We are a toy brand and have our products made under contract. For next season we need a battery-powered walking toy robot: an armoured warrior with a sword and a blaster, for children of three and up.

1. Volume: 100,000 a year.
2. Size: 280 to 360 mm tall, and no wider than 200 mm across the shoulders.
3. Mass: no more than 650 g with cells and weapons.
4. Walking: it moves forward by itself on smooth indoor floors at 40 mm/s or more. The legs must be seen to stride.
5. Power: ordinary round cells that any supermarket sells, lasting at least two hours of walking with sound.
6. Play by hand: the upper body turns at the waist without end, in either direction, with lights and sound still working. Each arm swings through at least 160 degrees and stays where it is put, holding a weapon of up to 20 g.
7. Weapons: both come out, and either fits either fist. Eyes, chest and both weapons light up, and the robot plays recorded sounds.
8. Rough handling: a child may push with 22 N on a fist with the arm at the end of its swing, sideways on a foot, or upward under a toe. Nothing may break. Holding the legs while it walks must not damage the drive.
9. Safety: it must pass EN 71, EN 62115 and ASTM F963. The cells may be reached only with a tool, and the fastener must stay with the lid. The sword must not hurt a child who falls on it.
10. Use is indoors and dry.

The maker is a general toy factory with its own toolroom, plastics, metalworking, electronics, decorating and assembly departments, and the usual outside suppliers of springs, textiles, castings, fasteners, motors and packaging.

---

**Two feet that stay on the floor**

The walk comes first, because everything below the waist follows from it. A true step lifts one foot. I put the legs 65 mm apart and make the feet about 51 mm wide, so the inner edge of a foot stops 32.5 − 25.7 = 6.8 mm short of the middle. With the other foot in the air the robot falls inward, unless the body sways or the feet overlap. Driven wheels in the feet would avoid that, but then the legs only ride along, and the brief wants a stride.

So both feet stay down and shuffle. Each has two tyred rollers with ratchets. The foot that swings forward rolls, while the other locks and pushes. The legs hang from one hip axis 159 mm above the floor. A crank 24 mm below it has 3 mm of throw, and its pins run in upright slots in the legs. Each leg swings asin(3/24) = 7.2° each way. With 128 mm from hip to ankle, a step is 2 × 128 × 3/24 = 32 mm. A link in each leg forms a parallelogram with it and keeps the sole level.

A 130-size motor gives about 7,500 rpm and 0.0007 N m under load on 4.5 V. I reduce it 30/8 × 29/11 × 29/11 × 41/11 = 97.1 to 1, which puts the crank at 77 rpm. Two steps a turn make 82 mm/s. A 12-tooth ratchet on a 14 mm roller can slip back 3.7 mm before it catches, so the worst case is about 73 mm/s.

Fresh cells could do with more reduction, but worn ones could not. At 0.6 A alkaline cells sink below 1.2 V each well before two hours are up. On 3.6 V the motor turns at 12,500 × 3.6/6 − 1,875 = 5,625 rpm under the same load, and 142 to 1 would leave 37 mm/s in the worst case. With 97.1 to 1 even 3 V, or 4,375 rpm, gives 45 rpm at the crank and 2 × 28.3 × 45/60 = 42 mm/s.

At 65 % efficiency the crank gets 0.044 N m. A foot moves at most 128 × 3/21 = 18 mm per radian, so the push is at least 0.044/0.018 = 2.4 N. I allow 1 N for drag on a robot that weighs under 6 N. A worm drive at 30 % efficiency would leave 1.1 N, which is too little in hand for worn cells.

The motor cannot lie across the pelvis: can, shaft and terminals take 37 mm, and the pelvis is 31 mm wide between the thighs. It stands upright, shaft down on the waist axis, and its pinion drives a crown wheel with face teeth. Two identical compound gears and the output gear follow. All are moulded in acetal at module 0.5 and run greased, without ball bearings.

**Current across an endless waist**

Two hours at about 0.6 A needs 1.2 Ah. AAA cells give roughly half that at this drain. AA cells give about 1.4 Ah, or 2.3 hours. The low reduction costs little of that. Against 1 N of drag the motor gives 0.00029 N m, which is 0.00009 more than at 142 to 1. At about 0.0046 N m per ampere that is 0.02 A, and 1.4/0.62 is still 2.3 hours. Three AA cells need a bay of 57 × 45 × 16 mm, which I put in the back of the torso. The motor is in the pelvis, and plain leads between the two would twist off.

I could put the motor in the torso and send its shaft down through the waist. But the torso turns with 0.2 mm of radial play, and that play would end up in a face mesh with teeth about 1 mm deep. The motor therefore stays in the gearbox, and two slip rings with spring wipers carry its current. An acetal collar over the motor carries the rings, and its upper flange holds the torso down. An O-ring in the collar supplies the friction that keeps the torso where the child leaves it.

The board, speaker and all five lamps belong to the upper body, so only the motor's two leads cross the waist. Leads to the head run through the neck. Those to the fists run through hollow shoulder stubs, and stops limit each arm to 180° so that they cannot wind up. The leads end in keyed plugs on the board, and the legs have no wires.

**What a child's hand does**

Sideways on a foot, 22 N acts 152 mm below the hip rod: 3.34 N m. In a 4 mm rod that is 3,340/6.28 = 530 MPa. A 3 mm rod would see 1,260 MPa. I take 4 mm in boron steel, which must be hardened to yield at 900 MPa; the model names only the steel so far. The rod's 3.2 mm clip groove still sees some 1.4 N m, or 440 MPa before its notch effect.

Under a toe, 22 N acts 63 mm ahead of the ankle, and the link stands 17 mm ahead of it: 22 × 63/17 = 82 N of compression. The link bows round the knee's screw post, so I give it an H section. I estimate that it buckles at 250 N. It hangs on a 3 mm rod, 16.4 mm out from the gearbox, which sees 82 × 16.4/2.65 = 510 MPa, so that rod must be hardened too.

At the fingertips, 103 mm out, the push puts 2.27 N m on the shoulder. The stop lug meets its rib 13.8 mm from the axis, so it takes 164 N, about 16 MPa in bending at its root. Four 3 mm pegs pass the torque to the arm at 17 MPa in shear. Acetal yields at about 60 MPa, and at 35 in shear.

If the legs are held, a clutch slips. A 10 N spring presses the output gear on to six ribs with 45° flanks at a 6 mm radius. With friction it lets go at about 0.1 N m, above the 0.044 N m that walking can use. The output teeth then carry 10 N, about 25 MPa at their roots.

Two feet pushed the same way are another matter. The crank pins stand half a turn apart, so most of the torque cancels in the shaft, and the clutch cannot relieve the pins. Each pin gets about 22 × 159/24 = 146 N, and 167 N where it stands nearest the hip; the shaft gets up to 0.5 N m. I make the pins 6 mm across, which gives about 26 MPa at the root, or about 50 with the notch of the fillet, and press the discs on a 4 mm hexagon. One flattened corner lets them fit only half a turn apart.

Arm and weapon need at most about 0.04 N m at the shoulder. An acetal leaf in a notched disc holds an estimated 0.09 N m, in clicks of 15°.

**Shells and weapons**

At 100,000 a year the body is moulded ABS with 1.5 mm walls and 1.2° of draft. Each limb splits along its middle plane. Screw posts in one half enter wells in the other, so they also locate the halves. Windows and light guide are polystyrene, for clarity. Tyres are TPE. Pins are cut from steel wire, and contacts and slip rings are pressed from strip.

Both fists have the same 8.2 mm socket, with an O-ring that grips the peg and a lamp below it. A rigid clear sword blade would light well but could hurt. Mine is a solid rod of clear, hard TPE, 6.8 mm at the root with a rounded 5.4 mm tip, and it bends. So thick a moulding shrinks and leaves voids along its core. They scatter light, which helps, but I cannot control their pattern.

**Putting it together**

One crank disc, shafts, gears, clutch and motor go into one gearbox half, and the other closes over them. The second crank disc and the rods follow, then collar and pelvis, then legs and feet. Head, arms and board are built aside, laid in the torso back and plugged in before the front closes. The torso opens again with four screws. The battery door has two tabs and one screw, which a nylon washer keeps in the door.

**Check against the brief**

- Volume: met in principle; every made piece but the circuit board suits moulds, presses or wire machines.
- Size: met, 320 mm tall and about 177 mm wide.
- Mass: met on estimate. The budget is 530 g; adding up the pieces gives nearer 580 g, against 650 g allowed.
- Walking: met by calculation, 73 to 82 mm/s on fresh cells and at least 42 mm/s at 3 V, with a visible step of 32 mm. The motor slows as the cells run down, and below about 2.9 V the pace may drop under 40 mm/s. That and slip on real floors are to be tested; if the cells sink so low within two hours, the reduction must come down.
- Cells: ordinary AA, met. Two hours: 2.3 by calculation; to be tested.
- Waist and arms: endless turning and 180° of swing, met. Holding force to be tested.
- Weapons, lights and sound: the weapons are interchangeable, met, and the heavier, the blaster, weighs an estimated 14 g. Eyes, chest and both fists have lamps, and the head has a speaker, but the board's voice chip and lamp drivers are not in the model yet. They must be added, and the glow of both weapons tested.
- 22 N pushes: to be tested. Rods (once hardened), link, lug and crank pin hold by calculation; the shells round them are not worked out, and must be before release.
- Held legs: met for the drive through the clutch; the slip torque is to be tested.
- Safety: the standards, and a fall on the sword, are to be tested. Tool access and captive screw are met.
- Indoor and dry: met; there are no seals against water.

Some weak spots stay open. With all play taken up, the face mesh has a contact ratio of only about 1; if first mouldings run rough, the gearbox must hold the motor closer. One wheel passes a shaft seat with 0.6 mm to spare. The pawls fall by gravity, so they work only while the robot stands upright.

design.py (build123d, millimetres) builds the pieces and their assembly, and ends with product, the parts list, where each made piece names the folder of its shop programs. Its other words: bodies: what moves as one, the first standing still; joins: how the copies of a body hold; joints: a tree, each at 0 in the pose drawn; holds_by: the pair that keeps a setting, or hand, or load; flexible: thin and springy; stops: copies that meet at the end of a range; loops: pins that close a linkage; couples: gears, screws, belts and cables; followers: pushed along until they touch; rolls: how it runs on the floor; cables: drawn only; order: each copy with the way it comes from, and how far; show: about six seconds of the product at work; comes_out: pulls right out; along: threaded on before the wire is fixed; bends: pressed aside as the other moves; yearly: how many are made in a year; spec: the ratings, loads, sizes and flows of such a product; drives: what moves each axis; tools: tool points with their payload. Part 1 of 4:

FILE: design.py
"""A battery toy robot that shuffles on ratchet rollers, with lights, sound, a turning waist and two weapons.

Every shell is drawn on its parting plane (XY) and rises along the pull of its mould (Z).
Outlines are corners (x, y) or (x, y, radius). The robot faces -y; its own left is +x.
"""

import math
from functools import cache

from build123d import *


# ---------------------------------------------------------------- moulding and screws
WALL = 1.5
THIN_WALL = 1.2
RIB = 1.1
DRAFT = 1.2
PIN_DRAFT = 0.6
PLAY = 0.1
LEAD_IN = 0.3
SCORE_W, SCORE_DEPTH = 0.6, 0.4
SCREW = dict(d=2.6, length=8, head=4.9, head_h=2.2, pilot=2.0, post=5.2, seat=3.0)
SMALL_SCREW = dict(d=2.2, length=6.5, head=4.2, head_h=1.8, pilot=1.7, post=4.4, seat=2.4)
SPIGOT_H = 0.9  # each post enters the foot of the well opposite, and locates the halves
WELL_WALL = 1.2

# ---------------------------------------------------------------- axes and pose
NECK_Z, SHOULDER_Z, WAIST_Z, PELVIS_Z = 255, 225, 180, 120
ARM_X, LEG_X = 67.5, 32.5
HIP = (5, 159)  # y, z
ANKLE = (HIP[0], 31)
LINK_OFFSET = (-17, -5)  # the short side of each leg's parallelogram
CRANK = (HIP[0], 135)
THROW = 3
CRANK_PHASE = 10
ARM_RAISE = {"right": 52.5, "left": -37.5}  # from a level forearm
ARM_RANGE = (-60, 120)

# ---------------------------------------------------------------- head: x across, y up from the neck
HELMET = [(13, 9, 4), (17.8, 13), (18.6, 29), (16.6, 40), (12, 49), (5, 54)]
HELMET_DEPTH, HELMET_CROWN = 21.5, (-2, 2, 25, 37)
BROW = [(0, 38), (14.5, 38), (16.3, 40.6), (11, 41.6), (0, 40.8)]
HELMET_SEAM = [(6, 43.6), (8, 42.6), (9, 43.8), (11, 43), (11.8, 44.4), (13.6, 43.8)]
CHEEK = [(6, 11.3), (19.6, 10.2), (21.6, 26.4), (6, 26.4)]
CHEEK_H = 20
CHEEK_FACETS = [((14.6, 26, 20), (14, 11, 18), (21.4, 26, 8.5)), ((6, 26, 19.9), (14, 26, 19.9), (6, 11, 17.9))]
CHEEK_VENTS = [(11.4, 14.5 + 2.1 * k, 2.4, 1.2) for k in range(5)]
EAR = [(8, 9.6), (21.2, 9.4, 2), (22.8, 20, 20), (22.4, 35.4, 2), (20.4, 38.4, 2), (8, 38.4)]
EAR_FRONT = ((14, 38.4, 3.5), (23, 38.4, 3.5), (14, 27, 9))
TEMPLE = [(9, 25), (18.6, 25), (18.2, 35, 3), (15.6, 40.4, 2), (9, 40.4)]
TEMPLE_FACE = ((12, 27, 16.5), (12, 40, 13.5), (18, 30, 9.4))
EAR_PLATE = [(21, 14), (22.7, 14.6), (23.5, 21, 20), (23.2, 33.5), (21, 34.4)]
EAR_H, EAR_BACK = 9, 11
CREST = [(5.7, 42, 5), (6.3, 65, 2)]
CREST_FOOT = [(7.9, 46), (7.6, 57, 2)]
CREST_FACE = ((0, 63, 15.5), (5, 63, 15.5), (0, 42.5, 22.3))
CREST_BACK = ((0, 64, 9), (5, 64, 9), (0, 46, 19))
CREST_STRIP = [(5.2, 0, 5), (5.2, 11.2, 0.6), (4.7, 11.4, 0), (4.7, 21, 1.2)]
CREST_WINDOW = (0, 14.6, 4.8, 9.4)
CREST_RIVETS = [(3, 4), (-3, 4), (3.2, 8.6), (-3.2, 8.6)]
NECK = [(15.6, -0.5), (13.4, 16)]
THROAT_RIBS = (1, 3.2, 5.4, 7.6)
NECK_KEY = (0, -2, 20, 6.4)
NECK_KEY_H = 9
NECK_FLANGE = (0, -4.2, 25, 2.1)
MASK = [(4.5, 10.4, 1.5), (7.8, 13.4, 2), (8.6, 26, 0.6), (13.5, 27.3, 1.5), (16.2, 33.5, 1.5), (13.8, 38.8, 1), (0, 38.5, 0)]
MASK_SEAT = 5
VISOR = [(0, 32.2, 0.5), (6.6, 28.9, 1), (11.6, 29.7, 1.5), (13.7, 33.5, 1.5), (12.1, 36.8, 1), (0, 36.5, 0)]
VISOR_LENS = [(12.6, 28.5, 1.2), (14.7, 33.5, 1.2), (12.8, 37.2, 1.2), (0, 37, 0)]
SNOUT = [(6, 8), (10.5, 12), (10.5, 26.4), (0, 31.8)]
SNOUT_H = 26
SNOUT_FACETS = [((3, 10, 23.5), (3.4, 26, 25), (8.6, 24, 18.6)), ((-3, 10, 23.5), (-3.4, 26, 25), (-8.6, 24, 18.6)), ((0, 23, 25.6), (3, 23, 25.6), (0, 32, 22)), ((0, 22, 25.6), (3, 22, 25.6), (0, 10, 20.5))]
SNOUT_LINES = (20.4, 23, 25.6)
CHIN = [(2.2, 12), (3.3, 15.4), (2.4, 18.4)]
VISOR_JOINTS = [[(12.8, 33.5), (17, 33.5)], [(11, 30.4), (14, 26.8)], [(7.4, 29.8), (6.4, 26.6)], [(11.8, 36.2), (14.2, 39.4)]]
VISOR_LED = (0, 33)
SPEAKER_AT, SPEAKER_SEAT = (0, 27.5), 9.5  # in the back of the head
SOUND_SLOTS = [(SPEAKER_AT[0], SPEAKER_AT[1] + 3.6 * k, w, 1.8) for k, w in zip(range(-2, 3), (12, 17, 19, 17, 12))]
HEAD_SCREWS = {(0, 46): 15, (0, 4.5): 12}  # place: depth of the pilot hole

# ---------------------------------------------------------------- torso: x across, y up from the waist seam
SHOULDER_Y = SHOULDER_Z - WAIST_Z
CHEST = [(30, 24), (41.5, 28, 8), (42, 56), (39.5, 70, 9), (22, 73)]
CHEST_DEPTH, CHEST_FRONT, CHEST_LEAN = 46.5, (-1.4, 1.4, 38.6, 51), (0, 0, 5, 4)
BACK_DEPTH = 31
BREAST = [(21, 33.5, 4), (27.5, 46, 20), (28, 55, 3)]
WINDOW_FRAME = (0, 44, 40, 12.6)
PANES = [(x, 44, w, 9.2) for x, w in ((-16, 5.6), (-5.8, 7), (5.8, 7), (16, 5.6))]
SIDE_WINDOW = [(31.4, 40.6), (36.6, 38.2), (37.4, 53.4), (31.8, 51.4)]
SIDE_FRAME = [(30.2, 39.6), (38.2, 36.2), (39, 55.2), (30.6, 52.4)]
SIDE_FACE = ((30.4, 40, 41.2), (30.4, 52, 41.2), (38.6, 46, 32))
SIDE_LATCH = (37.2, 45.6, 2.6, 2.4)
CHEST_SEAMS = [[(18, 64), (19.4, 61.6), (26, 62.2), (27.6, 64.2)]]
COLLAR_R, COLLAR_X = 24.6, 45
COLLAR_JOINTS = (-13, 12, 19.5)  # from the shoulder axis
YOKE = [(37, 56), (36.6, 68.2), (29, 71.2), (28.6, 71.7), (21.4, 72.9), (19.4, 74.3)]
YOKE_JOINTS = (6.6, 14.4, 22.5, 28)
FIN = [(16, 58), (36.6, 58), (35.4, 71, 3), (30.2, 85, 1.5), (24.2, 85, 1.5), (20, 73.5, 3)]
FIN_FACE = ((20, 85, 1.5), (30, 85, 1.5), (20, 72, 10.8))
FIN_BACK = ((20, 85, 15), (30, 85, 15), (20, 71, 34))
EMBLEM = [(0, 55.5), (5.6, 59.5), (6.4, 69.4)]
EMBLEM_FACETS = [((0, 56, 48.4), (0, 63, 47.6), (6, 62, 45.2)), ((0, 56, 48.4), (0, 63, 47.6), (-6, 62, 45.2)), ((0, 63, 47.2), (5, 63, 47.2), (0, 69, 38))]
EMBLEM_INSET = [(0, 64), (3.8, 65.6), (4.2, 68.6)]
BELLY = [(31, 0), (33.6, 5), (36.8, 17), (38, 38)]
POD = [(22, 14.5, 4), (27.5, 10.4, 4), (36.4, 11, 4), (42.4, 19, 6), (42, 44), (22, 44)]
POD_FACETS = [((22, 26, 33.6), (35, 26, 28.4), (22, 14, 31.4)), ((35, 26, 28.4), (35, 14, 26.2), (42, 26, 15))]
POD_BACK = 13
PORT, PORT_D = (28.7, 20.2), 6.2
BELLY_DASHES = [[(18.8, 22), (21, 22), (21.8, 28), (19.6, 28)], [(14.4, 10), (16.6, 10.4), (19.6, 18.4), (17.2, 18.6)]]
KEEL = [(11, 3.2), (20, 27), (20, 44)]
KEEL_FACE = ((0, 31, 45.2), (5, 31, 45.2), (0, 5, 36.8))
KEEL_TOP = ((0, 31.4, 45.2), (5, 31.4, 45.2), (0, 40, 42))
KEEL_SIDE = ((6.8, 5, 36.8), (11.2, 31, 45.2), (18, 27, 35.6))
KEEL_WINDOW = [(9.6, 13.6), (11, 13.6), (14.8, 27), (11.9, 27.6)]
BELLY_PLATE = [(5.9, 1), (10.2, 23), (9.2, 27)]
BELLY_LADDER = [(4, 1.4), (5, 22.5)]
LINER = [(14, 10.8, 3), (32.5, 14.6, 3), (41, 32, 3), (41, 57, 3)]
LINER_FOOT = 19
CHEST_LEDS, CHEST_LED_SEAT = [pane[:2] for pane in PANES[1:3]], 34  # behind the two middle panes
TORSO_SCREWS = {(24, 66.5): 19, (-24, 66.5): 19, (24.5, 7.6): 18, (-24.5, 7.6): 18}
BULKHEAD_Y = 7.6
PACK = [(30.5, 0.8, 5), (35.6, 13, 12), (35.6, 71.8, 5)]
PACK_H = 38
CELL_D, CELL_L, CELL_NUB, CELL_PITCH = 14.3, 50.3, (5.1, 1.2), 14.8  # IEC LR6, size AA
BAY = (0, 37.5, 57, 45)  # takes three AA cells of 14.5 x 50.5
BAY_FLOOR = 20.5
CELL_YS = [BAY[1] + k * CELL_PITCH for k in (-1, 0, 1)]
DOOR_SCREW, DOOR_EAR, DOOR_PILOT_DEPTH = (12.5, 8.6), 4.6, 5.8
DOOR_SIDE, DOOR_FOOT, DOOR_TOP = 30.3, 13.2, 61.8
DOOR = [*((DOOR_SCREW[0] + s * DOOR_EAR, y, r) for s, y, r in ((-1, DOOR_FOOT, 0.8), (-1, 4.4, 3), (1, 4.4, 3), (1, DOOR_FOOT, 0.8))), *((s * DOOR_SIDE, y, 1.5) for s, y in ((1, DOOR_FOOT), (1, DOOR_TOP), (-1, DOOR_TOP), (-1, DOOR_FOOT)))]
DOOR_T, DOOR_TABS, DOOR_TAB_W = 1.8, (-11, 11), 7
KEEPER_D, KEEPER_T = 4, 0.3  # the washer that keeps the door's screw in the door
CONTACT_T, CONTACT_W, CONTACT_H, CONTACT_TAB = 0.4, 10, 15.4, (3, 6)
PIP_D, PIP_H = 2.4, 0.4  # embossed at each cell's axis: it reaches the plus of an IEC LR6 between the lips, or centres a spring
TAB_FOLD = 60  # each tab is folded over behind the bay's floor
LIP_T, LIP_W, LIP_H = 0.9, 1.2, 11  # the lips of the grooves that hold the contacts' edges
CELL_SPRING = dict(wire=0.5, outer=4.4, active_coils=4, free_length=8.6, fitted_length=round(BAY[2] - 2 * CONTACT_T - PIP_H - CELL_L, 2))
BOARD_AT, BOARD_SIZE, BOARD_T, BOARD_SEAT = (0, 46.5), (40, 26), 1.2, 12.7
BOARD_HOLES = [(-16.5, 0), (16.5, 0)]
JST_PH = dict(series="PH", pitch=2, ends=1.95, width=4.5, offset=0.55, height=6, mated=8, hole=0.75)  # offset: of the body from its pins
JST_ZH = dict(series="ZH", pitch=1.5, ends=1.5, width=3.5, offset=0.45, height=4.5, mated=5.6, hole=0.73)
# Series, ways and place on the board. Only the two fists' plugs fit each other's sockets
SOCKETS = {"power": (JST_PH, 4, (5, -8)), "head": (JST_ZH, 4, (0, 10)), "chest": (JST_ZH, 3, (-11, -9)), "left fist": (JST_ZH, 2, (15, 10)), "right fist": (JST_ZH, 2, (-15, 10))}
WIRE_D = 0.9  # 28 AWG leads
SWITCH_AT, SWITCH_DISH, SWITCH_SINK = (-7, 7.8), (15, 6.6), 2.6  # its lever stays below the back
STRAP_SIZE, STRAP_H, STRAP_SCREW_X = (23.4, 7.4), 4.5, 9
STRAP_SCREWS = [(SWITCH_AT[0] + s * STRAP_SCREW_X, SWITCH_AT[1]) for s in (1, -1)]
WIPER_X, WIPER_T, WIPER_W, WIPER_PRESS, WIPER_ROOT, WIPER_L, WIPER_TAIL = 17, 0.3, 3.4, 0.1, 4, 17, 8
WIPER_ANGLE, WIPER_FREE, WIPER_R = 10, 5, 0.6  # bent 5 degrees further than it sits: 1.25 mm and 0.8 N at the ring
WIPER_LEAD_X, WIPER_PIN_X = 3.8, 6.5
STRIP_HOLE, STRIP_CORNER, TAB_HOLE, BOARD_CORNER = 2.4, 0.6, 1.4, 1.5
LEAF_X, LEAF_T, LEAF_W, LEAF_SPAN = 38.4, 1, 4.2, 23  # the shoulders' detents
LEAF_Z, LEAF_SEAT, LEAF_FOOT = 13.6, 15.4, 18.6  # its bridge, and mouth and floor of its sockets, from the shoulder axis
LEAF_NOSE_R, LEAF_FLANK, LEAF_PRESS = 1.3, 40, 0.3

# ---------------------------------------------------------------- waist and pelvis: x across, y up from the crotch
BELT = [(32.6, 46.5), (33.6, 47.5), (33.6, 58), (32.6, 59)]
THRUST_RING = [(17.6, 56), (17.2, 59.9)]
BELT_SEAMS = [[(12, 54.6), (19, 54.6), (21.5, 52.4), (25.5, 54.6), (30.5, 54.6)], [(21.5, 52.4), (21.5, 47.8)]]
CROTCH = [(15.7, 0, 3), (15.7, 52, 0)]
CROTCH_H = 26.5
CROTCH_FACETS = [((0, 40, 26.4), (5, 40, 26.4), (0, 11, 23.6)), ((0, 9, 23.6), (5, 9, 23.6), (0, 0, 17.5))]
CROTCH_STRIPS = [(12.4, y, 3.2, 8.4) for y in (16, 25, 34)]
RIDGE = [(7.8, -1.2, 1.5), (9.7, 53, 0)]
RIDGE_H = 33.5
RIDGE_FACETS = [((0, 23, 33.4), (5, 23, 33.4), (0, 46, 31.4)), ((0, 21, 33.4), (5, 21, 33.4), (0, 8, 31.2)), ((0, 8, 31.2), (5, 8, 31.2), (0, -1.2, 20))]
RIDGE_RECESS = [(3, 30), (5.4, 35), (6, 44)]
RIDGE_RIBS = (33.5, 37, 40.5)
RIDGE_NUB = [(3.2, 9), (2.8, 23.5)]
BUCKLE = [(11.6, 46.3, 1), (10, 58.8, 0.6)]
BUCKLE_H = 36
BUCKLE_NOTCH = [(5.6, 51.6, 1.5), (7.4, 60, 0)]
PELVIS_SCREWS = {(23, 52.75): 17.5, (-23, 52.75): 17.5, (-8.8, 5.4): 17.5}
COLLAR_BORE, COLLAR_BARREL, COLLAR_FLANGE = 11.9, 14.05, 17  # radii
COLLAR_FOOT, COLLAR_CAP = -3.4 - WALL, 15  # from the waist seam
SLIP_RINGS = [(20, COLLAR_CAP + 2, 7.1), (11, COLLAR_CAP + 11, 1.9)]  # diameter, rim, and where lead and key pin stand from the axis
SLIP_RING_H, SLIP_RING_T, SLIP_RING_R, SLIP_RING_KEY, SOLDER_HOLE = 6.4, 0.4, 0.8, 1.6, 1
O_RING, O_RING_Z, O_RING_SQUEEZE = (26, 1.5), WALL / 2, 0.25

# ---------------------------------------------------------------- gearbox: x along the robot's y, y up from the crotch
MODULE, PRESSURE_ANGLE, SHIFT, BACKLASH = 0.5, 20, 0.3, 0.06
LONG_TIP = 0.1  # modules: the wheels' teeth are so much longer, and stay in mesh when all play is taken up
BORE_PLAY, SEAT_PLAY, THRUST_PLAY = 0.1, 0.04, 0.05
WHEEL_ROOM_D = 16.5  # kept free round the second wheel, where it passes the third shaft's seat
MOTOR_TEETH, CROWN_TEETH, PINION_TEETH, WHEEL_TEETH, OUTPUT_TEETH = 8, 30, 11, 29, 41
CASE = [(-19.5, 2.1, 12), (18.5, 2.1, 12.4), (19.8, 54.7, 3), (-19.8, 54.7, 3)]
CASE_H, CASE_WALL = 13.2, 1.5
CASE_STEP, CASE_STEP_H = (0, 0, 50, 18.6), 4.6  # room for the pelvis's lowest screw
NECK_R, NECK_FLAT = 11.7, 9.2
CASE_SCREWS = {(13.6, 30.6): 12, (14.6, 48): 12, (-14.6, 48): 12}
CROWN_AT = (0, 29)
SECOND_ANGLE = 210  # where the second shaft stands, seen from the crown wheel's
MOTOR_FACE = 43
SHAFT_D, ROD_D, HIP_ROD_D = 2, 3, 4
HEX_AF, HEX_GRIP, HEX_KEY = 4, 0.08, 1.8  # one corner of the hexagon is flat, so far from the axis: the crank discs fit only half a turn apart
HUB_SWELL = 0.06  # the hubs of clutch and crank discs are moulded so much smaller, and grow as they are pressed on the hexagon
SHAFT_L, HIP_ROD_L, LINK_ROD_L, LINK_PIN_L, CRANKSHAFT_L, PIN_CHAMFER = 23.6, 84, 84, 19.6, 31, 0.3
ROD_BOSS_D, ROD_BOSS_H = 7.6, 17.1
ROD_STOP, ROD_FLOAT = (4, 10), 0.3  # a rib in each leg that the link rod ends at: its reach down and up from the rod; the end play
CLIP_X, CLIP_T, CLIP_PLAY, CLIP_D, CLIP_GROOVE, CLIP_MOUTH = LEG_X + PLAY, 0.6, 0.02, 7, 3.2, 2.7  # DIN 6799, size 3.2
CROWN_X, CROWN_TEETH_R, CROWN_HUB = (-4.5, -2.8, 2.2), (7.3, 7.8, 8.5), 4  # back, root of the teeth, end of the pinion
SECOND_X, THIRD_X = -0.9, 2.7  # where each compound gear's wheel starts
WHEEL_W, PINION_W, GEAR_HUB = 2.4, 4.2, 0.5
OUTPUT_X = (1.1, 6.1, 9.1)  # where the spring bears, wheel from, wheel to
DOGS, DOG_H, DOG_R, DOG_FLANK = 6, 0.6, (5, 7), 45
CLUTCH_X, CLUTCH_HUB_D = (2.5, 7.9), 6.8  # end of its hub, face of its plate
CRANK_HUB_D, CRANK_DISC_D, CRANK_PIN_D, CRANK_PIN_CORE, CRANK_FILLET = 8.4, 13.4, 6, 2.6, 0.5
CRANK_X = (9.4, 13.5, 16.7, 22.5)  # hub, disc, pin, end
CLUTCH_SPRING = dict(wire=0.65, outer=6.6, active_coils=5, free_length=16.5, fitted_length=round(CRANK_X[0] + OUTPUT_X[0], 2))  # 10 N: it slips at 0.1 N m

# ---------------------------------------------------------------- leg: x along the robot's y, y up from the floor
THIGH = [(-12.4, 164), (-27.5, 155), (-30, 135), (-26, 115), (-24.5, 96), (-22, 64, 6), (7, 64, 6), (6.5, 104), (24, 117), (30, 136), (27, 155), (15, 165.2)]
THIGH_H, THIGH_SIDE = 15.2, (-18, 18, 121, 147)
THIGH_CAP = [(-34, 151.5), (-14, 155), (10, 156), (36, 152), (36, 170), (-34, 170)]
THIGH_VENTS, VENT_W, VENT_H = (127.6, 136, 144.4), 4.2, 7.2
THIGH_HUB = (1, 134)
THIGH_WHEEL_R, THIGH_WHEEL_H = 19.5, 16.4
THIGH_WINDOWS = (155, 235, 75)
KNEE = (-7.5, 99.5)
BOSS_D, KNEE_BOSS_H, ANKLE_BOSS_H, THIGH_BOSS_H = 10, 19.4, 24.4, 18
THIGH_SCREW = (21, 136)
KNEE_GUARD = [(-40.6, 111, 1.5), (-38.6, 95.5, 2), (-30, 82, 3), (-16, 84, 4), (-17, 98, 5), (-26, 105, 12)]
KNEE_GUARD_H, KNEE_GUARD_SIDE = 14, (-23, -20, 92, 95.5)
KNEE_TONGUE = [(-40.4, 97, 1.5), (-39.8, 82, 20), (-36, 69.4, 1), (-24, 69, 2), (-22, 97, 3)]
KNEE_TONGUE_H, KNEE_TONGUE_SIDE = 11.6, (-28.5, -26, 89, 93)
CUFF = [(-34.4, 62), (-32, 91), (-22, 96.5), (-9, 91.5, 0), (-4, 85, 6), (9, 86.4, 2), (11, 62, 2)]
CUFF_H = 19
CUFF_FACETS = [((-34, 62, 8.5), (-31.5, 91, 13), (-22, 94, 17.6)), ((-20, 92, 18.8), (5, 86, 18.6), (-20, 70, 15.6)), ((2, 86, 18.6), (2, 64, 15.6), (12, 84, 9))]
SHIN = [(-33, 35.6), (-4, 28.4), (10, 26.4, 3), (20, 28, 4), (20, 42, 10), (11, 76, 3), (-31, 76), (-36.4, 59.4), (-36, 50)]
SHIN_H = 20
SHIN_FACETS = [((-36.4, 59.4, 9.8), (-33, 36, 17.2), (-14, 58, 18.6)), ((-14, 34, 19.6), (10, 34, 19.6), (-14, 72, 16.4)), ((11, 30, 19.4), (6, 70, 16.4), (20, 34, 13))]
SHIN_TRIM = [(-33.7, 35.2), (-30, 34.4), (-32, 59.4), (-37.1, 59.4), (-36.7, 50)]
SHIN_ARCH = [(20, -1), (20, 14.4), (35, 14), (50.4, 9.4), (50.6, -1)]  # height, half width
CALF = [(-17, 46), (-6, 34), (14, 35), (27, 45), (26, 64), (13, 79), (-5, 78), (-17, 65)]
CALF_H, CALF_SIDE = 24.6, (-5, 7, 48, 62)
CALF_WHEEL_R, CALF_FLOOR = 13.5, 22.6
CALF_HUB = (1, 55.5)
ANKLE_GAP, ANKLE_MOUTH = 10.4, (-31, 15.5)
LINK_T, LINK_W, LINK_FLANGE, LINK_EYE_D, LINK_BOW = 9, (5.6, 8), 1.5, 6.2, 5

# ---------------------------------------------------------------- foot: x across, y along, z up from the sole
SOLE_Z = 1
FOOT = [(16.5, -51, 5), (23.6, -41, 12), (24.8, -20), (24.6, 18), (21.5, 42, 12)]
FOOT_H, FOOT_TOP, FOOT_LEAN = 22, (-11, 11, -12, 20), (1, 1, 7, 8)
FOOT_SKIRT = [(17, -34), (24.2, -33), (25.5, -20), (25.6, 2), (17, 2)]
SKIRT_TOP, SKIRT_NOTCHES = ((0, -33, 9.6), (5, -33, 9.6), (0, 2, 7.4)), (-22, -11)
HEEL, HEEL_H = [(17, 6), (25.7, 6), (25.7, 20), (24, 29), (17, 29)], 12.5
SCOOP_X, SCOOP_R, SCOOP_Z = 15, 6.5, 14  # under each ankle boss
TOE = [(10.6, -58, 3), (16, -48, 4), (14.5, -30, 0)]
TOE_FACETS = [((0, -45, 14.2), (5, -45, 14.2), (0, -57, 9.6))]
TOE_SEAM = [(-16.4, -50), (-14.4, -46), (0, -46.8), (14.4, -46), (16.4, -50)]
TOE_RECESS, TOE_RECESS_FLOOR = (0, -57.3, 9.2, 6), ((0, -54.3, 9.4), (5, -54.3, 9.4), (0, -58, 7))
TONGUE_W, TONGUE_R, TONGUE_TOP = 20, 42.4, 35  # its front is an arc about the ankle, up to this angle
ROLLER_YS, ROLLER_D, ROLLER_CORE, TYRE_W = (-28, 17), 14, 8, 12
RATCHET_TEETH, RATCHET_R, RATCHET_W = 12, (4.2, 5.2), 3
PAWL_BEHIND, PAWL_PIN_D, PAWL_HUB_D, PAWL_TAIL, PAWL_LIFT = 10, 2, 3, 5.8, 15
PAWL_WEIGHT = [(0, 0), (-4.6, 6.6)]
FRAME_X, AXLE_L, AXLE_GRIP = 11.2, 25, 6  # ribs that carry the rollers
SOLE_SCREWS = {(16.8, -5): 11, (-16.8, -5): 11}

# ---------------------------------------------------------------- arm: x along the robot's y, y up, from the shoulder axis, forearm level
ARM_FACE = 20.6
SHOULDER = [(-26.8, 2, 30), (-22.5, 16.4, 6), (-10, 23.4, 6), (12, 23, 10), (25, 10, 12), (24.6, -10, 14), (12, -23, 12), (-13, -22, 6), (-24.8, -11.5, 2)]
SHOULDER_PEAK = 21
SHOULDER_FACETS = [((-8, 7, 20.8), (10, 7, 20.8), (0, 22.6, 5)), ((-8, 6, 20.8), (10, 6, 20.8), (0, -22, 13)), ((-13, 7, 20.8), (-14, -14, 15), (-26, 2, 5.5)), ((9, 7, 20.8), (12, -14, 15), (24.6, 0, 6)), ((-13, 7, 20.8), (-26, 2, 5.5), (-12, 22.6, 4.5)), ((6, 7, 20.8), (24.6, 0, 8), (16, 20, 5))]
SHOULDER_ARCH, ARCH_DEPTH = [(-13.5, -26), (-10.5, 1.5), (4, 4.4), (17.5, 1.5), (17, -26)], 1.2
ARCH_PLATES = [[(-10.4, -4), (-9.6, 0), (3.4, -6), (3.4, -11)], [(-11.6, -13.4), (-10.6, -5.2), (3.4, -12.2), (3.4, -17.4)], [(4.6, -6), (15.6, 0), (15.4, -10), (4.6, -17.4)]]
SHOULDER_CHEVRON = [(-6, 15.4), (5, 9), (15, 12.4)]
SHOULDER_STRIPES, STRIPE_W, STRIPE_H = (174, 146), 6, (11.5, 14.5)  # angle; inner and outer reach
VENT_BLOCK = [(-9, 15), (-5.6, 24.6), (12, 25.6), (17.6, 23), (16.6, 7)]
VENT_RECESS = [(-4.4, 20.2), (-3.6, 22.6), (9.6, 23.4), (9.6, 20.2)]
VENT_FRAME = [[(-7.8, 20), (-5.4, 27.2), (-1.8, 27.4), (-1.8, 20)], [(8.4, 20), (8.4, 27.4), (13, 27.4), (13, 20)]]
VENT_LID = [(-3.6, 21), (-3.6, 26.8), (10.4, 26.9), (10.4, 21)]
VENT_SLOPE = ((0, 28.4, 5), (5, 28.4, 5), (0, 25.6, 15))
FOREARM_PLATE = [(-50, -31), (-48.6, -27.2), (-31, -26.2), (-29.6, -30)]
VENT_RAIL = [(11.4, 22), (11.8, 28.4), (16, 27.6), (19.4, 23), (17, 16)]
UPPER_ARM = [(-19, -4), (-21, -30), (-15, -52), (0, -52), (5, -36), (19, -22), (18, 0)]
UPPER_ARM_H, UPPER_ARM_SIDE = 14.4, (-10, 2, -32, -12)
BICEP = [(-27.6, -13), (-31, -21, 2), (-22.6, -33, 2), (-8, -33), (-10, -6)]
FOREARM = [(-60, -32, 4), (-59, -59, 4), (-34, -65), (-9, -65, 10), (2, -52, 8), (-4, -32), (-24, -27.6), (-42, -28.6)]
FOREARM_H, FOREARM_SIDE = 14.4, (-44, -15, -54, -41)
ELBOW_GUARD = [(-33, -66.6, 2), (-11, -67), (2.6, -57), (3.4, -43, 3), (-10, -46), (-31, -54, 3)]
ELBOW_GUARD_H, ELBOW_GUARD_SIDE = 16, (-22, -9, -60, -56)
ELBOW, ELBOW_BOSS_H = (-18, -41), 19.4
WRIST = [(-63, -31.8), (-63, -60), (-48, -63), (-48, -30.4)]
WRIST_PLATE = (-55, -46.5, 6.4, 16)
SOCKET, SOCKET_D, SOCKET_DEPTH = (-71.5, -31), 8, 10
SOCKET_CANT = 2.5  # both weapons lean toward the body
FIST = [(-83, -31, 3), (-83.4, -57.6, 3), (-72, -60.4, 4), (-55, -59, 2), (-55, -31, 2)]
FIST_H = 13.4
FIST_FACETS = [((-83, -31, 6), (-83.4, -58, 6), (-73, -44, 13.3)), ((-64, -31, 13.3), (-64, -58, 13.3), (-57, -44, 10.6))]
FINGERS, FINGER_W = (-34.6, -41.2, -47.8, -54.4), 6.3
HAND_PLATE = [(-74, -34), (-74, -57), (-62, -55), (-62, -36)]
THUMB = [(-80, -33), (-81, -44), (-74, -46), (-62, -42), (-61, -33)]
ARM_SCREWS = {(0, 15.4): 6.5, ELBOW: 12, (-45, -49): 11}
WIRE_CLIP, WIRE_CLIP_ANGLE, WIRE_CLIP_D = (-28, -36), 105, 2
STUB_D, STUB_H, STUB_KEY, STUB_PEG_D, STUB_PEGS = 16, 24.5, 4.6, 3, (72, 144, 216, 288)
LEAD_HOLE = 4.1  # the fist's LED goes through stub and disc with its leads and plug on
DISC_R, DISC_W, DISC_NOTCHES, NOTCH_R, NOTCH_DEPTH, DISC_LUG = 12, 6.8, 24, 2, 0.5, (15.4, 4)

# ---------------------------------------------------------------- weapons, from the mouth of the fist's socket
PEG_PLAY, PEG_LIFT = 0.2, 0.5
GRIP_RING, GRIP_RING_DEPTH = (7.5, 1.5), WALL + 1  # an O-ring in each fist grips the peg
BARREL_Y = 26.5
RECEIVER = [(-40, 17.4, 1), (-28, 17, 0), (-26, 9, 1), (24, 9, 1), (24, 12, 0), (28, 12, 1), (28, 31, 1), (20, 31, 0), (18, 34.6, 1), (-40, 34.6, 1)]
RECEIVER_H = 8.6
GRIP_BLOCK = [(-14, 0.7), (9, 0.7), (12, 20), (-16, 20)]
SIGHTS = [[(-38.6, 26), (-38, 40.4, 2), (-27, 40.4, 2), (-22, 26)], [(-18, 26), (-9, 41.4, 2), (5, 41, 2), (8, 38), (19, 37.6, 1), (21, 26)]]
LAUNCHER_X, LAUNCHER_RINGS = (-38.6, -13), (-35.4, -30.6, -25.8)
LAUNCHER_Y, LAUNCHER_R = 12, 6.4
BLASTER_PLATES = [(15, 23, 17, 6.4, 1.8), (-31, 30, 12, 1.2, 0.6), (-31, 32, 12, 1.2, 0.6), (3, 14.4, 6, 5, 1), (10.6, 14, 4, 4, 0.7), (17.6, 14, 4, 4, 0.7)]  # x, y, w, h, relief
GRIP_RIBS = (-10, -5, 0, 5)
NOZZLE = [(6.6, -45.4), (7.2, -44.6), (7.2, -36)]
BLASTER_DOME, BLASTER_WINDOW = (-13, 24), (-31, 25, 9, 5)
BLASTER_STUDS = [(-35, 19.8), (-29.6, 19.8), (1.6, 31), (7, 31), (12.4, 31)]
BLASTER_PEGS = [(22, 21), (-20, 15), (-2, 34)]
MUZZLE_D, MUZZLE_X = 9.8, (-57, -43.4)
GUIDE_D, GUIDE_BEND = 4, 12
GUARD_D, GUARD_T, HILT_H, HILT_D = 21, 2.4, 18, (14.4, 10.4)
HILT_EYE, HILT_EYE_D = (7.9, 12), 1.2
BLADE_D, BLADE_TIP_D, BLADE_L, BLADE_COLLAR = 6.8, 5.4, 134, (7.8, 2.4)
BLADE_IN, BLADE_STEM_D = 14, 4.6

# ---------------------------------------------------------------- bought units
MOTOR_D, MOTOR_FLATS, MOTOR_L, MOTOR_CAP, MOTOR_TABS = 20.1, 15.1, 25, 5, 3  # can size 130
MOTOR_BOSS, MOTOR_BOSS_H, MOTOR_SHAFT_L, MOTOR_TAB_X = 6.1, 1.6, 9, 6.6
SPEAKER_D, SPEAKER_H, SPEAKER_RIM, SPEAKER_RIM_H, SPEAKER_TRAY, SPEAKER_FLOOR, SPEAKER_CUP = 28, 5, 2, 0.6, 2.6, 22, 13.5
SWITCH_SIZE, SWITCH_LEVER, SWITCH_TRAVEL, SWITCH_PITCH, SWITCH_PIN_L = (12.7, 6.9, 8), (4, 3, 4), 4, 4.7, 3.2
LED_D, LED_FLANGE, LED_H, LED_LEADS, LED_PITCH = 3, 3.8, 5.16, 4, 2.54  # T-1 lamp


# ================================================================ outlines
ABOVE = (Align.CENTER, Align.CENTER, Align.MIN)
BELOW = (Align.CENTER, Align.CENTER, Align.MAX)


def slope(degrees):
    return math.tan(math.radians(degrees))


def polar(centre, radius, degrees):
    return centre[0] + radius * math.cos(math.radians(degrees)), centre[1] + radius * math.sin(math.radians(degrees))


def flip(points):
    return [(-p[0], *p[1:]) for p in points]


def both(half):
    """The whole of a symmetric outline, from its right half."""
    return [*half, *flip([p for p in half[::-1] if p[0]])]


def pair(points):
    return [points, flip(points)]


def oblong(x, y, w, h):
    return [(x - w / 2, y - h / 2), (x + w / 2, y - h / 2), (x + w / 2, y + h / 2), (x - w / 2, y + h / 2)]


def sector(centre, inner, outer, middle, span):
    return [polar(centre, inner, middle + span * 0.35), polar(centre, inner, middle - span * 0.35), *(polar(centre, outer, middle + span * k) for k in (-0.5, 0, 0.5))]


def stroke(line, width):
    """The outline of a line of some width."""
    ways = [(Vector(b) - Vector(a)).normalized() for a, b in zip(line, line[1:])]
    sides = [(a + b).cross(Vector(0, 0, 1)) * (width / 2 / (1 + a.dot(b))) for a, b in zip([ways[0], *ways], [*ways, ways[-1]])]
    return [(p[0] + s.X, p[1] + s.Y) for p, s in zip(line, sides)] + [(p[0] - s.X, p[1] - s.Y) for p, s in zip(line, sides)][::-1]


def corners(points, inset):
    """Each corner of an outline moved in by inset, with the way in and the way out of it, anticlockwise."""
    if sum(a[0] * b[1] - a[1] * b[0] for a, b in zip(points, [*points[1:], points[0]])) < 0:
        points = points[::-1]
    spots = [Vector(p[0], p[1]) for p in points]
    for k, point in enumerate(points):
        come, go = (spots[k] - spots[k - 1]).normalized(), (spots[(k + 1) % len(spots)] - spots[k]).normalized()
        yield point, spots[k] + Vector(0, 0, 1).cross(come + go) * (inset / (1 + come.dot(go))), come, go


def ring(points, z=0, inset=0, r=0, wall=0):
    """The outline as a wire at height z, moved in by wall + inset. A corner without a radius of its own takes r."""
    drawn, moved = list(corners(points, 0)), list(corners(points, wall + inset))
    room = lambda row, k: 0.47 * min((row[k][1] - row[k - 1][1]).length, (row[k][1] - row[(k + 1) % len(row)][1]).length)
    ends, edges = [], []
    for k, (point, spot, come, go) in enumerate(moved):
        turn = math.atan2(come.cross(go).Z, come.dot(go))
        half, sign, radius = math.tan(abs(turn) / 2), math.copysign(1, turn), point[2] if len(point) > 2 else r
        spot += Vector(0, 0, z)
        if radius == 0 or half < 0.02 or min(radius, room(drawn, k) / half) - sign * wall < 0.25:
            ends.append((spot, spot))
            continue
        radius = min(max(min(radius, room(drawn, k) / half) - sign * (wall + inset), 0.15), room(moved, k) * 1.04 / half)
        ends.append((spot - come * radius * half, spot + go * radius * half))
        edges.append((k, Edge.make_three_point_arc(ends[-1][0], spot + (go - come).normalized() * radius * (math.hypot(1, half) - 1), ends[-1][1])))
    edges += [(k + 0.5, Edge.make_line(ends[k][1], ends[(k + 1) % len(ends)][0])) for k in range(len(ends))]
    return Wire([edge for _, edge in sorted(edges, key=lambda e: e[0])])


# ================================================================ bodies of a shell
# Each stands on the parting plane and has draft. Given a wall, it is the room inside that wall instead.
def solids(*shapes):
    return [s for shape in shapes if shape for s in (solids(*shape) if isinstance(shape, (list, tuple)) else shape.solids())]


def union(*shapes):
    first, *rest = solids(*shapes)
    return Part(solids(first.fuse(*rest) if rest else first))


def facet(points):
    """The plane through three points, facing the pull."""
    a, b, c = map(Vector, points)
    normal = (b - a).cross(c - a)
    return Plane(a, z_dir=normal if normal.Z > 0 else -normal)


def pad(points, top, wall=0, base=0, r=0, draft=DRAFT, bevel=None, facets=(), edge=0):
    """A drafted block. bevel: (in, down) at its top; facets: planes that slice it; edge: radius of the edges that result."""
    low, high = base - (wall > 0), top - wall
    levels = [(low, (low - base) * slope(draft)), (high, (high - base) * slope(draft))]
    if bevel and (knee := top - bevel[1] - wall * math.tan(math.atan2(*bevel) / 2)) < high - 0.2:
        lean = (knee - base) * slope(draft)
        levels[1:] = [(knee, lean), (high, lean + (high - knee) * bevel[0] / bevel[1])]
    block = Solid.make_loft([ring(points, z, inset, r, wall) for z, inset in levels], ruled=True)
    for plane in facets:
        block = block.split(facet(plane).offset(-wall), Keep.BOTTOM)
    block = solids(block)[0]
    if edge and edge - wall > 0.2:
        meet = lambda e: [f.normal_at(e @ 0.5) for f in block.faces() if any(e.is_same(own) for own in f.edges())]
        block = block.fillet(edge - wall, [e for e in block.edges() if (e @ 0.5).Z > low + 0.01 and (n := meet(e))[0].get_angle(n[-1]) > 3])
    return block


def pocket(points, floor, top, wall=0, r=0, draft=DRAFT):
    """A recess that widens toward the outside; with a wall, the recess together with that wall."""
    return Solid.make_loft([ring(points, z, (floor - z) * slope(draft), r, -wall) for z in (floor - wall, top)], ruled=True)


def prism(points, low, high, r=0):
    return Solid.extrude(Face(ring(points, low, r=r)), (0, 0, high - low))


def dome(points, top, crown, wall=0, full=1.0, lean=(0, 0, 0, 0)):
    """A sculpted swell, lofted from the outline to the flat crown (x0, x1, y0, y1). full: 0.7 is an ellipse, 2 a rounded box."""
    rim = ring(points, r=60, wall=wall)
    spots = rim.positions([k / 56 for k in range(56)])
    foot = (min(p.X for p in spots), max(p.X for p in spots), min(p.Y for p in spots), max(p.Y for p in spots))
    low, high = -1.0 * (wall > 0), top - wall
    knee = [side + way * (extra + top * slope(2)) for side, way, extra in zip(foot, (1, -1, 1, -1), lean)]
    sections = []
    for t in (0, 0.04, 0.1, 0.19, 0.33, 0.5, 0.67, 0.81, 0.9, 0.96, 1):
        weights = ((1 - t) ** 2, 2 * full * t * (1 - t), t * t)
        x0, x1, y0, y1, z = (sum(w * v for w, v in zip(weights, column)) / sum(weights) for column in zip((*foot, low), (*knee, high - 0.15), (*crown, high)))
        place = lambda p: (x0 + (p.X - foot[0]) * (x1 - x0) / (foot[1] - foot[0]), y0 + (p.Y - foot[2]) * (y1 - y0) / (foot[3] - foot[2]), z)
        sections.append(Wire([Edge.make_spline([place(p) for p in spots], periodic=True, parameters=list(range(57)))]))
    return Solid.make_loft(sections)


def turned(profile, axis=Axis.Z):
    """A body of revolution, from corners (radius, place along the axis)."""
    out = Vector(0, 0, -1) if abs(axis.direction.Z) < 0.5 else Vector(1, 0, 0)
    return Solid.revolve(Face(Wire.make_polygon([axis.position + out * r + axis.direction * h for r, h in profile])), 360, axis)


def drum(profile, wall=0, axis=Axis.Y):
    """Half of a round body whose axis lies in the parting plane; its end faces have draft."""
    (r0, start), (r1, end) = profile[0], profile[-1]
    moved = [(spot.X, spot.Y) for _, spot, _, _ in corners(both([(r0, start - 3), *profile, (r1, end + 3)]), wall) if spot.X > 0]
    reach = max(r for r, _ in profile) + 4
    frame = [tuple(axis.position + axis.direction * h + axis.direction.cross(Vector(0, 0, s * reach)))[:2] for h, s in ((start + 0.02, 1), (end - 0.02, 1), (end - 0.02, -1), (start + 0.02, -1))]
    return solids(turned([(0, moved[0][1]), *moved, (0, moved[-1][1])], axis) & pad(frame, reach, wall))[0]


def stud(at, d, low, high, draft=PIN_DRAFT):
    """A round pin or hole, d across at low; a positive draft narrows it toward high."""
    far = d / 2 - abs(high - low) * slope(draft)
    plane = Plane((at[0], at[1], low), z_dir=(0, 0, high - low))
    return Solid.make_cone(d / 2, far, abs(high - low), plane) if draft else Solid.make_cylinder(d / 2, abs(high - low), plane)


def peg(at, d, root, tip, draft=PIN_DRAFT):
    """A stud with a lead-in chamfer at its tip."""
    far, edge = d / 2 - abs(tip - root) * slope(draft), tip - math.copysign(LEAD_IN, tip - root)
    return turned([(0, root), (d / 2, root), (far, edge), (far - LEAD_IN, tip), (0, tip)], Axis((*at, 0), (0, 0, 1)))


def mouth(at, d, z, out):
    """The lead-in chamfer of a hole that opens at z, toward +Z or -Z."""
    return stud(at, d - 0.2, z - out * (LEAD_IN + 0.1), z, -45)


def bore(start, way, d, length):
    return Solid.make_cylinder(d / 2, length, Plane(start, z_dir=way))


def rib(a, b, low, high, thick=RIB):
    """A rib that hangs from the wall down to low, thick at its tip."""
    return pocket(stroke([a, b], thick), low, high, draft=PIN_DRAFT)


def raised(skin, outlines, low, high, r=0):
    """Plates that follow a curved face: what lies inside the outlines of a slightly larger body."""
    return solids([skin & pad(points, high, base=low, r=r, draft=PIN_DRAFT) for points in outlines])


def scored(under, lines, low, high):
    """Panel lines, down to a slightly smaller body."""
    return solids([pocket(stroke(line, SCORE_W - 0.2), low, high, draft=PIN_DRAFT) - under for line in lines])


# ================================================================ screw posts and wells
def well(at, screw, z=0, wall=0, top=60):
    """The well that a screw's head sinks in; with a wall, the boss round it."""
    foot = z if wall == WELL_WALL and z else z - 2 if wall == WELL_WALL else z + screw["seat"] - wall
    return stud(at, screw["head"] + 0.5 + 2 * wall, foot, top, -PIN_DRAFT)


def well_holes(at, screw, z=0):
    return [well(at, screw, z), stud(at, screw["d"] + 0.2, z - 1, z + 4, 0), stud(at, screw["post"] - 0.6, z - 1, z + SPIGOT_H + PLAY, 0)]


def post(at, screw, z=-2, top=60):
    return stud(at, screw["post"], z, top, -PIN_DRAFT)


def spigot(at, screw, z=0):
    return peg(at, screw["post"] - 0.8, z + 0.5, z - SPIGOT_H, 0)


def pilot(at, screw, depth, z=-SPIGOT_H):
    """A blind hole that opens at z and narrows toward its floor. With a negative depth it runs toward -Z."""
    return stud(at, screw["pilot"] + 0.08, z - math.copysign(0.1, depth), z + depth, 0.55)


def waisted(at, d, low, high, reach=30):
    """A through hole: parallel from low to high, and drafted away from there on both sides."""
    far = d / 2 + reach * slope(PIN_DRAFT)
    return turned([(0, low - reach), (far, low - reach), (d / 2, low), (d / 2, high), (far, high + reach), (0, high + reach)], Axis((*at, 0), (0, 0, 1)))


def hollow(room, *inside):
    """The room of a shell, less the bosses and ribs that stand in it."""
    return solids(room.cut(*solids(*inside)))


# ================================================================ head
@cache
def helmet(wall=0):
    return dome(both(HELMET), HELMET_DEPTH, HELMET_CROWN, wall, full=0.85)


def head_bodies(front, wall=0):
    bodies = [drum(NECK, wall), pad(both(CREST_FOOT), 13.5, wall, bevel=(0.6, 1.5))]
    bodies.append(pad(both(CREST), 24, wall, facets=[CREST_FACE if front else CREST_BACK], edge=0.6))
    for side in (list, flip):
        bodies.append(pad(side(EAR), EAR_H if front else EAR_BACK, wall, facets=[side(EAR_FRONT)] if front else (), edge=0.8))
        if front:
            bodies.append(pad(side(TEMPLE), 20, wall, facets=[side(TEMPLE_FACE)]))
            bodies.append(pad(side(CHEEK), CHEEK_H + 1, wall, facets=[side(f) for f in CHEEK_FACETS], edge=0.7))
    return bodies


def head_room(front, wall=WALL):
    x, y, w, h = NECK_KEY
    room = union(helmet(wall), head_bodies(front, wall), pad(oblong(x, y, w, h + 10), NECK_KEY_H, wall))
    return room - pocket(both(MASK), MASK_SEAT, 30, wall * 0.7, draft=PIN_DRAFT) if front else room


def neck_root():
    return [pad(oblong(*NECK_KEY), NECK_KEY_H), pad(oblong(*NECK_FLANGE), NECK_KEY_H + 2.5)]


def seat_of(face, y):
    """The plane of a sloping seat, with its origin on the middle line at height y."""
    plane = facet(face)
    return Plane((0, y, plane.origin.Z - (y - plane.origin.Y) * plane.z_dir.Y / plane.z_dir.Z), x_dir=(1, 0, 0), z_dir=plane.z_dir)


CREST_SEAT = seat_of(CREST_FACE, CREST[0][1] + 0.5)
BELLY_SEAT = seat_of(KEEL_FACE, KEEL_FACE[2][1])


def make_head_front():
    with BuildPart() as head:
        add(helmet())
        add(scored(helmet(SCORE_DEPTH), pair(HELMET_SEAM), 2, 25), mode=Mode.SUBTRACT)
        add(raised(helmet(-0.6), [both(BROW)], 1, 25))
        add(head_bodies(True))
        add(neck_root())
        add([pad(points, 2) for points in pair(EAR_PLATE)])
        add([pad(oblong(0, y, 8, 1.6), 16.4 - 0.15 * y, base=11, r=0.4, bevel=(0.3, 0.5)) for y in THROAT_RIBS])
        x, y, w, h = CREST_WINDOW
        add(CREST_SEAT * pad(oblong(x, y, w - 0.2, h - 0.2), 0.6, base=-0.01, draft=20))  # locates the crest strip
        add(CREST_SEAT * pocket(oblong(x, y, w - 2.6, h - 2.6), -0.6, 1, draft=20), mode=Mode.SUBTRACT)
        face = facet(CHEEK_FACETS[1])
        add([prism(oblong(s * x, y, w, h), 15, 22).split(face.offset(-SCORE_DEPTH)) for x, y, w, h in CHEEK_VENTS for s in (1, -1)], mode=Mode.SUBTRACT)
        add(pocket(both(MASK), MASK_SEAT, 30, draft=PIN_DRAFT), mode=Mode.SUBTRACT)
        add(hollow(head_room(True), [post(at, SMALL_SCREW) for at in HEAD_SCREWS]), mode=Mode.SUBTRACT)
        add([spigot(at, SMALL_SCREW) for at in HEAD_SCREWS])
        add([pilot(at, SMALL_SCREW, depth) for at, depth in HEAD_SCREWS.items()], mode=Mode.SUBTRACT)
        add(stud(VISOR_LED, LED_D + PLAY, 0, MASK_SEAT + 1, 0), mode=Mode.SUBTRACT)
    return head.part

def speaker_seat():
    """A ring that centres the speaker, and seals the room between its cone and the slots."""
    return stud(SPEAKER_AT, SPEAKER_D + 2.4, SPEAKER_SEAT - 2, 30, -DRAFT).cut(stud(SPEAKER_AT, SPEAKER_D + 0.2, SPEAKER_SEAT, 0, -DRAFT), stud(SPEAKER_AT, SPEAKER_D - 2.6, SPEAKER_SEAT - 1, 30, DRAFT))


def make_head_back():
    with BuildPart() as head:
        add(helmet())
        add(head_bodies(False))
        add(neck_root())
        add([pad(points, EAR_BACK - 2.5) for points in pair(EAR_PLATE)])
        add(hollow(head_room(False), [well(at, SMALL_SCREW, wall=WELL_WALL) for at in HEAD_SCREWS], speaker_seat()), mode=Mode.SUBTRACT)
        add(solids([well_holes(at, SMALL_SCREW) for at in HEAD_SCREWS]), mode=Mode.SUBTRACT)
        add([pocket(oblong(*slot), SPEAKER_SEAT + 2, 25, r=0.8, draft=PIN_DRAFT) for slot in SOUND_SLOTS], mode=Mode.SUBTRACT)
    return head.part


def snout(wall=0):
    return pad(both(SNOUT), SNOUT_H, wall, facets=SNOUT_FACETS)


def mask_body(wall=0):
    rim = pad(both(MASK), 30, PLAY + wall * 0.85, base=MASK_SEAT + (wall == 0), draft=PIN_DRAFT)
    skin = helmet(wall - 0.7)
    if not wall:
        skin = skin.cut(*scored(helmet(SCORE_DEPTH - 0.7), [side for line in VISOR_JOINTS for side in pair(line)], MASK_SEAT + 1, 28))
    return union(union(skin, snout(wall)) & rim)


def make_mask():
    with BuildPart() as mask:
        add(mask_body())
        add(scored(snout(SCORE_DEPTH), [[(-3.4, y), (0, y + 1), (3.4, y)] for y in SNOUT_LINES], 20, 28), mode=Mode.SUBTRACT)
        add(pad(both(CHIN), 25.6, base=20, bevel=(0.8, 2)))
        add([mask_body(THIN_WALL), pad(both(CHIN), 24, 1.1, base=18)], mode=Mode.SUBTRACT)
        add(prism(both(VISOR), MASK_SEAT - 1, 30), mode=Mode.SUBTRACT)
    return mask.part


def visor_body(wall=0):
    return union(helmet(THIN_WALL - 0.6 + wall) & pad(both(VISOR_LENS), 30, wall, base=MASK_SEAT, draft=PIN_DRAFT))


def make_visor():
    with BuildPart() as visor:
        add(visor_body())
        add(visor_body(1), mode=Mode.SUBTRACT)
    return visor.part


def make_crest_strip():
    with BuildPart() as strip:
        add(pad(both(CREST_STRIP), 1.3, bevel=(0.3, 0.4)))
        add(pad(both([(4.7, 0.5, 4.5), (4.7, 10.8, 0.5)]), 2.5, base=0.5, bevel=(0.3, 0.4)))
        add([stud(at, 1.2, 2.4, 2.9, 20) for at in CREST_RIVETS])
        with BuildSketch():
            with Locations(CREST_WINDOW[:2]):
                Rectangle(*CREST_WINDOW[2:])
        extrude(amount=3, mode=Mode.SUBTRACT)
    return strip.part


# ================================================================ torso
SHOULDER_AXIS = Axis((0, SHOULDER_Y, 0), (1, 0, 0))
WIPER_RISE = WIPER_T + (WIPER_X - WIPER_ROOT) * slope(WIPER_ANGLE)
WIPERS = [((side * WIPER_X, rim + (SLIP_RING_H - SLIP_RING_R - SLIP_RING_T) / 2), WIPER_RISE + (d / 2 - WIPER_PRESS) / math.cos(math.radians(WIPER_ANGLE))) for side, (d, rim, _) in zip((1, -1), SLIP_RINGS)]
BAY_BACK = BAY_FLOOR - WALL
DOOR_SEAT = PACK_H - DOOR_T
KEEPER_SEAT = DOOR_SEAT - KEEPER_T - 0.2
SWITCH_SEAT = PACK_H - SWITCH_SINK - WALL - SWITCH_SIZE[2]
CONTACTS = [(s, BAY[1] + s * k * CELL_PITCH, cells) for cells, k in ((1, 1), (2, -0.5)) for s in (-1, 1)]  # end of the bay, middle, cells that it touches


@cache
def chest(front, wall=0):
    return dome(both(CHEST), CHEST_DEPTH if front else BACK_DEPTH, CHEST_FRONT, wall, full=1.55, lean=CHEST_LEAN)


def pods(wall=0):
    return [pad(side(POD), 45, wall, facets=[side(f) for f in POD_FACETS], edge=1.2) for side in (list, flip)]


def pod_backs(wall=0):
    return [pad(points, POD_BACK, wall, bevel=(2.5, 4)) for points in pair(POD)]


def switch_dish(wall=0):
    return pocket(oblong(*SWITCH_AT, *SWITCH_DISH), PACK_H - SWITCH_SINK, 45, wall, r=1.5)


def keel(wall=0):
    return pad(both(KEEL), 50, wall, facets=[KEEL_FACE, KEEL_TOP, *pair(KEEL_SIDE)])


def shoulder_collars(wall=0):
    return drum([(COLLAR_R - 1, -COLLAR_X), (COLLAR_R, 1 - COLLAR_X), (COLLAR_R, COLLAR_X - 1), (COLLAR_R - 1, COLLAR_X)], wall, SHOULDER_AXIS)


def fins(front, wall=0):
    return [pad(points, 30 if front else 35.5, wall, facets=[FIN_FACE if front else FIN_BACK], edge=0.8) for points in pair(FIN)]


def breast_bodies(wall):
    return [chest(True, wall), drum(BELLY, wall), *pods(wall), keel(wall)]


def torso_room(front, wall=WALL):
    shared = [shoulder_collars(wall), drum(YOKE, wall), fins(front, wall)]
    if front:
        return union(breast_bodies(wall), shared)
    room = union(chest(False, wall), drum(BELLY, wall), pad(both(PACK), PACK_H, wall, edge=3), pod_backs(wall), shared)
    return room.cut(pocket(oblong(*BAY), BAY_FLOOR, 45, wall, r=0.4, draft=PIN_DRAFT), pocket(DOOR, DOOR_SEAT, 45, wall * 1.08), switch_dish(wall))


def torso_openings():
    """Half of the seats of waist collar, shoulder stubs and neck."""
    waist = bore((0, -1, 0), (0, 1, 0), O_RING[0] + 2 * (O_RING[1] - O_RING_SQUEEZE), 4)
    shoulders = [bore((s * (COLLAR_X - 3), SHOULDER_Y, 0), (s, 0, 0), STUB_D + 0.3, 4) for s in (1, -1)]
    return [waist, *shoulders, pad(oblong(0, YOKE[-1][1] - 0.5, NECK_KEY[2], 5), NECK_KEY_H, -PLAY, base=-0.5)]


def bulkhead(y, reach):
    return rib((-reach, y), (reach, y), -2, 45) - bore((0, y - 2, 0), (0, 1, 0), 2 * COLLAR_BARREL + 0.4, 4)


def torso_windows():
    windows = [pocket(oblong(*pane), 41, 50, r=0.5, draft=PIN_DRAFT) for pane in PANES]
    for side in (list, flip):
        windows.append(pocket(side(SIDE_WINDOW), 22, 50, -0.2, r=0.6, draft=PIN_DRAFT) - pad(side(oblong(*SIDE_LATCH)), 51, base=21, draft=PIN_DRAFT))
        windows.append(pocket(side(KEEL_WINDOW), 28, 50, draft=PIN_DRAFT))
        windows.append(stud(side([PORT])[0], PORT_D - 0.2, 22, 40, -PIN_DRAFT))
    return solids(windows)


def make_torso_front():
    with BuildPart() as torso:
        add(chest(True))
        add(scored(chest(True, SCORE_DEPTH), [side for line in CHEST_SEAMS for side in pair(line)], 20, 50), mode=Mode.SUBTRACT)
        add(raised(chest(True, -0.7), [both(BREAST)], 30, 50))
        add([pad(side(SIDE_FRAME), 50, base=14, r=0.8, draft=PIN_DRAFT, facets=[side(SIDE_FACE)]) for side in (list, flip)])
        add(raised(chest(True, -1.4), [oblong(*WINDOW_FRAME)], 40, 50, r=1))
        seams = [prism(oblong(0, SHOULDER_Y + y, 2 * COLLAR_X + 2, SCORE_W), 5, 30) - shoulder_collars(SCORE_DEPTH) for y in COLLAR_JOINTS]
        add([drum(BELLY), *pods(), keel(), shoulder_collars().cut(*solids(seams)), *fins(True)])
        joints = [prism(oblong(s * x, 70, SCORE_W, 8), math.sqrt(max(YOKE[2][0] ** 2 - x * x, 9)), 40) for x in YOKE_JOINTS for s in (1, -1)]
        add(drum(YOKE).cut(*solids([joint - drum(YOKE, 0.25) for joint in joints])))
        add(pad(both(EMBLEM), 49, base=30, facets=EMBLEM_FACETS) - prism(both(EMBLEM_INSET), 30, 50).split(facet(EMBLEM_FACETS[2]).offset(-SCORE_DEPTH)))
        add(raised(drum(BELLY, -0.9), [side for dash in BELLY_DASHES for side in pair(dash)], 26, 42, r=0.5))
        add([stud(side([PORT])[0], PORT_D + 3.4, 24, 40).split(facet(side(POD_FACETS[0])).offset(0.7), Keep.BOTTOM) for side in (list, flip)])
        add(BELLY_SEAT * pad(oblong(0, 12, 4.8, 15.6), 0.6, base=-0.01, draft=20))  # locates the belly plate
        add(hollow(torso_room(True), [post(at, SCREW) for at in TORSO_SCREWS], bulkhead(BULKHEAD_Y, 40)), mode=Mode.SUBTRACT)
        add([spigot(at, SCREW) for at in TORSO_SCREWS])
        add([pilot(at, SCREW, depth) for at, depth in TORSO_SCREWS.items()], mode=Mode.SUBTRACT)
        add(torso_openings() + torso_windows(), mode=Mode.SUBTRACT)
    return torso.part


def door_tab_windows():
    """The core reaches through the door's ledge here, and forms the underside of the skin that the tabs catch behind."""
    return [prism(oblong(x, DOOR_TOP + 0.4, DOOR_TAB_W + 0.6, 5.6), DOOR_SEAT - 4.5, DOOR_SEAT) for x in DOOR_TABS]


def back_posts():
    """Place, height of the tip and depth of the pilot hole, for the board, the wipers and the switch's strap."""
    board = [((BOARD_AT[0] + x, BOARD_AT[1] + y), BOARD_SEAT, 6.2) for x, y in BOARD_HOLES]
    return [*board, *((at, seat, 6.8) for at, seat in WIPERS), *((at, SWITCH_SEAT, 6.2) for at in STRAP_SCREWS)]


def contact_width(cells):
    return CONTACT_W + (cells - 1) * CELL_PITCH


def battery_bay():
    """A closed box. Each contact slides down between two grooves in its end walls."""
    face = BAY[2] / 2 - CONTACT_T - PLAY
    lips = [pad(oblong(s * (face - LIP_T + 2), BAY[1], 4, BAY[3] + 4), BAY_FLOOR + LIP_H, base=BAY_FLOOR - 0.1, draft=PIN_DRAFT) for s in (1, -1)]
    grooves = [pocket(oblong(s * (face + 2), y, 4, contact_width(cells) + 2 * PLAY), BAY_FLOOR - 0.2, 45, draft=PIN_DRAFT) for s, y, cells in CONTACTS]
    grooves += [pocket(oblong(s * face, y, 4, contact_width(cells) - 2 * LIP_W), BAY_FLOOR - 0.2, 45, draft=PIN_DRAFT) for s, y, cells in CONTACTS]
    return pocket(oblong(*BAY), BAY_FLOOR, 45, r=0.4, draft=PIN_DRAFT).cut(*solids([lip.cut(*grooves) for lip in lips]))
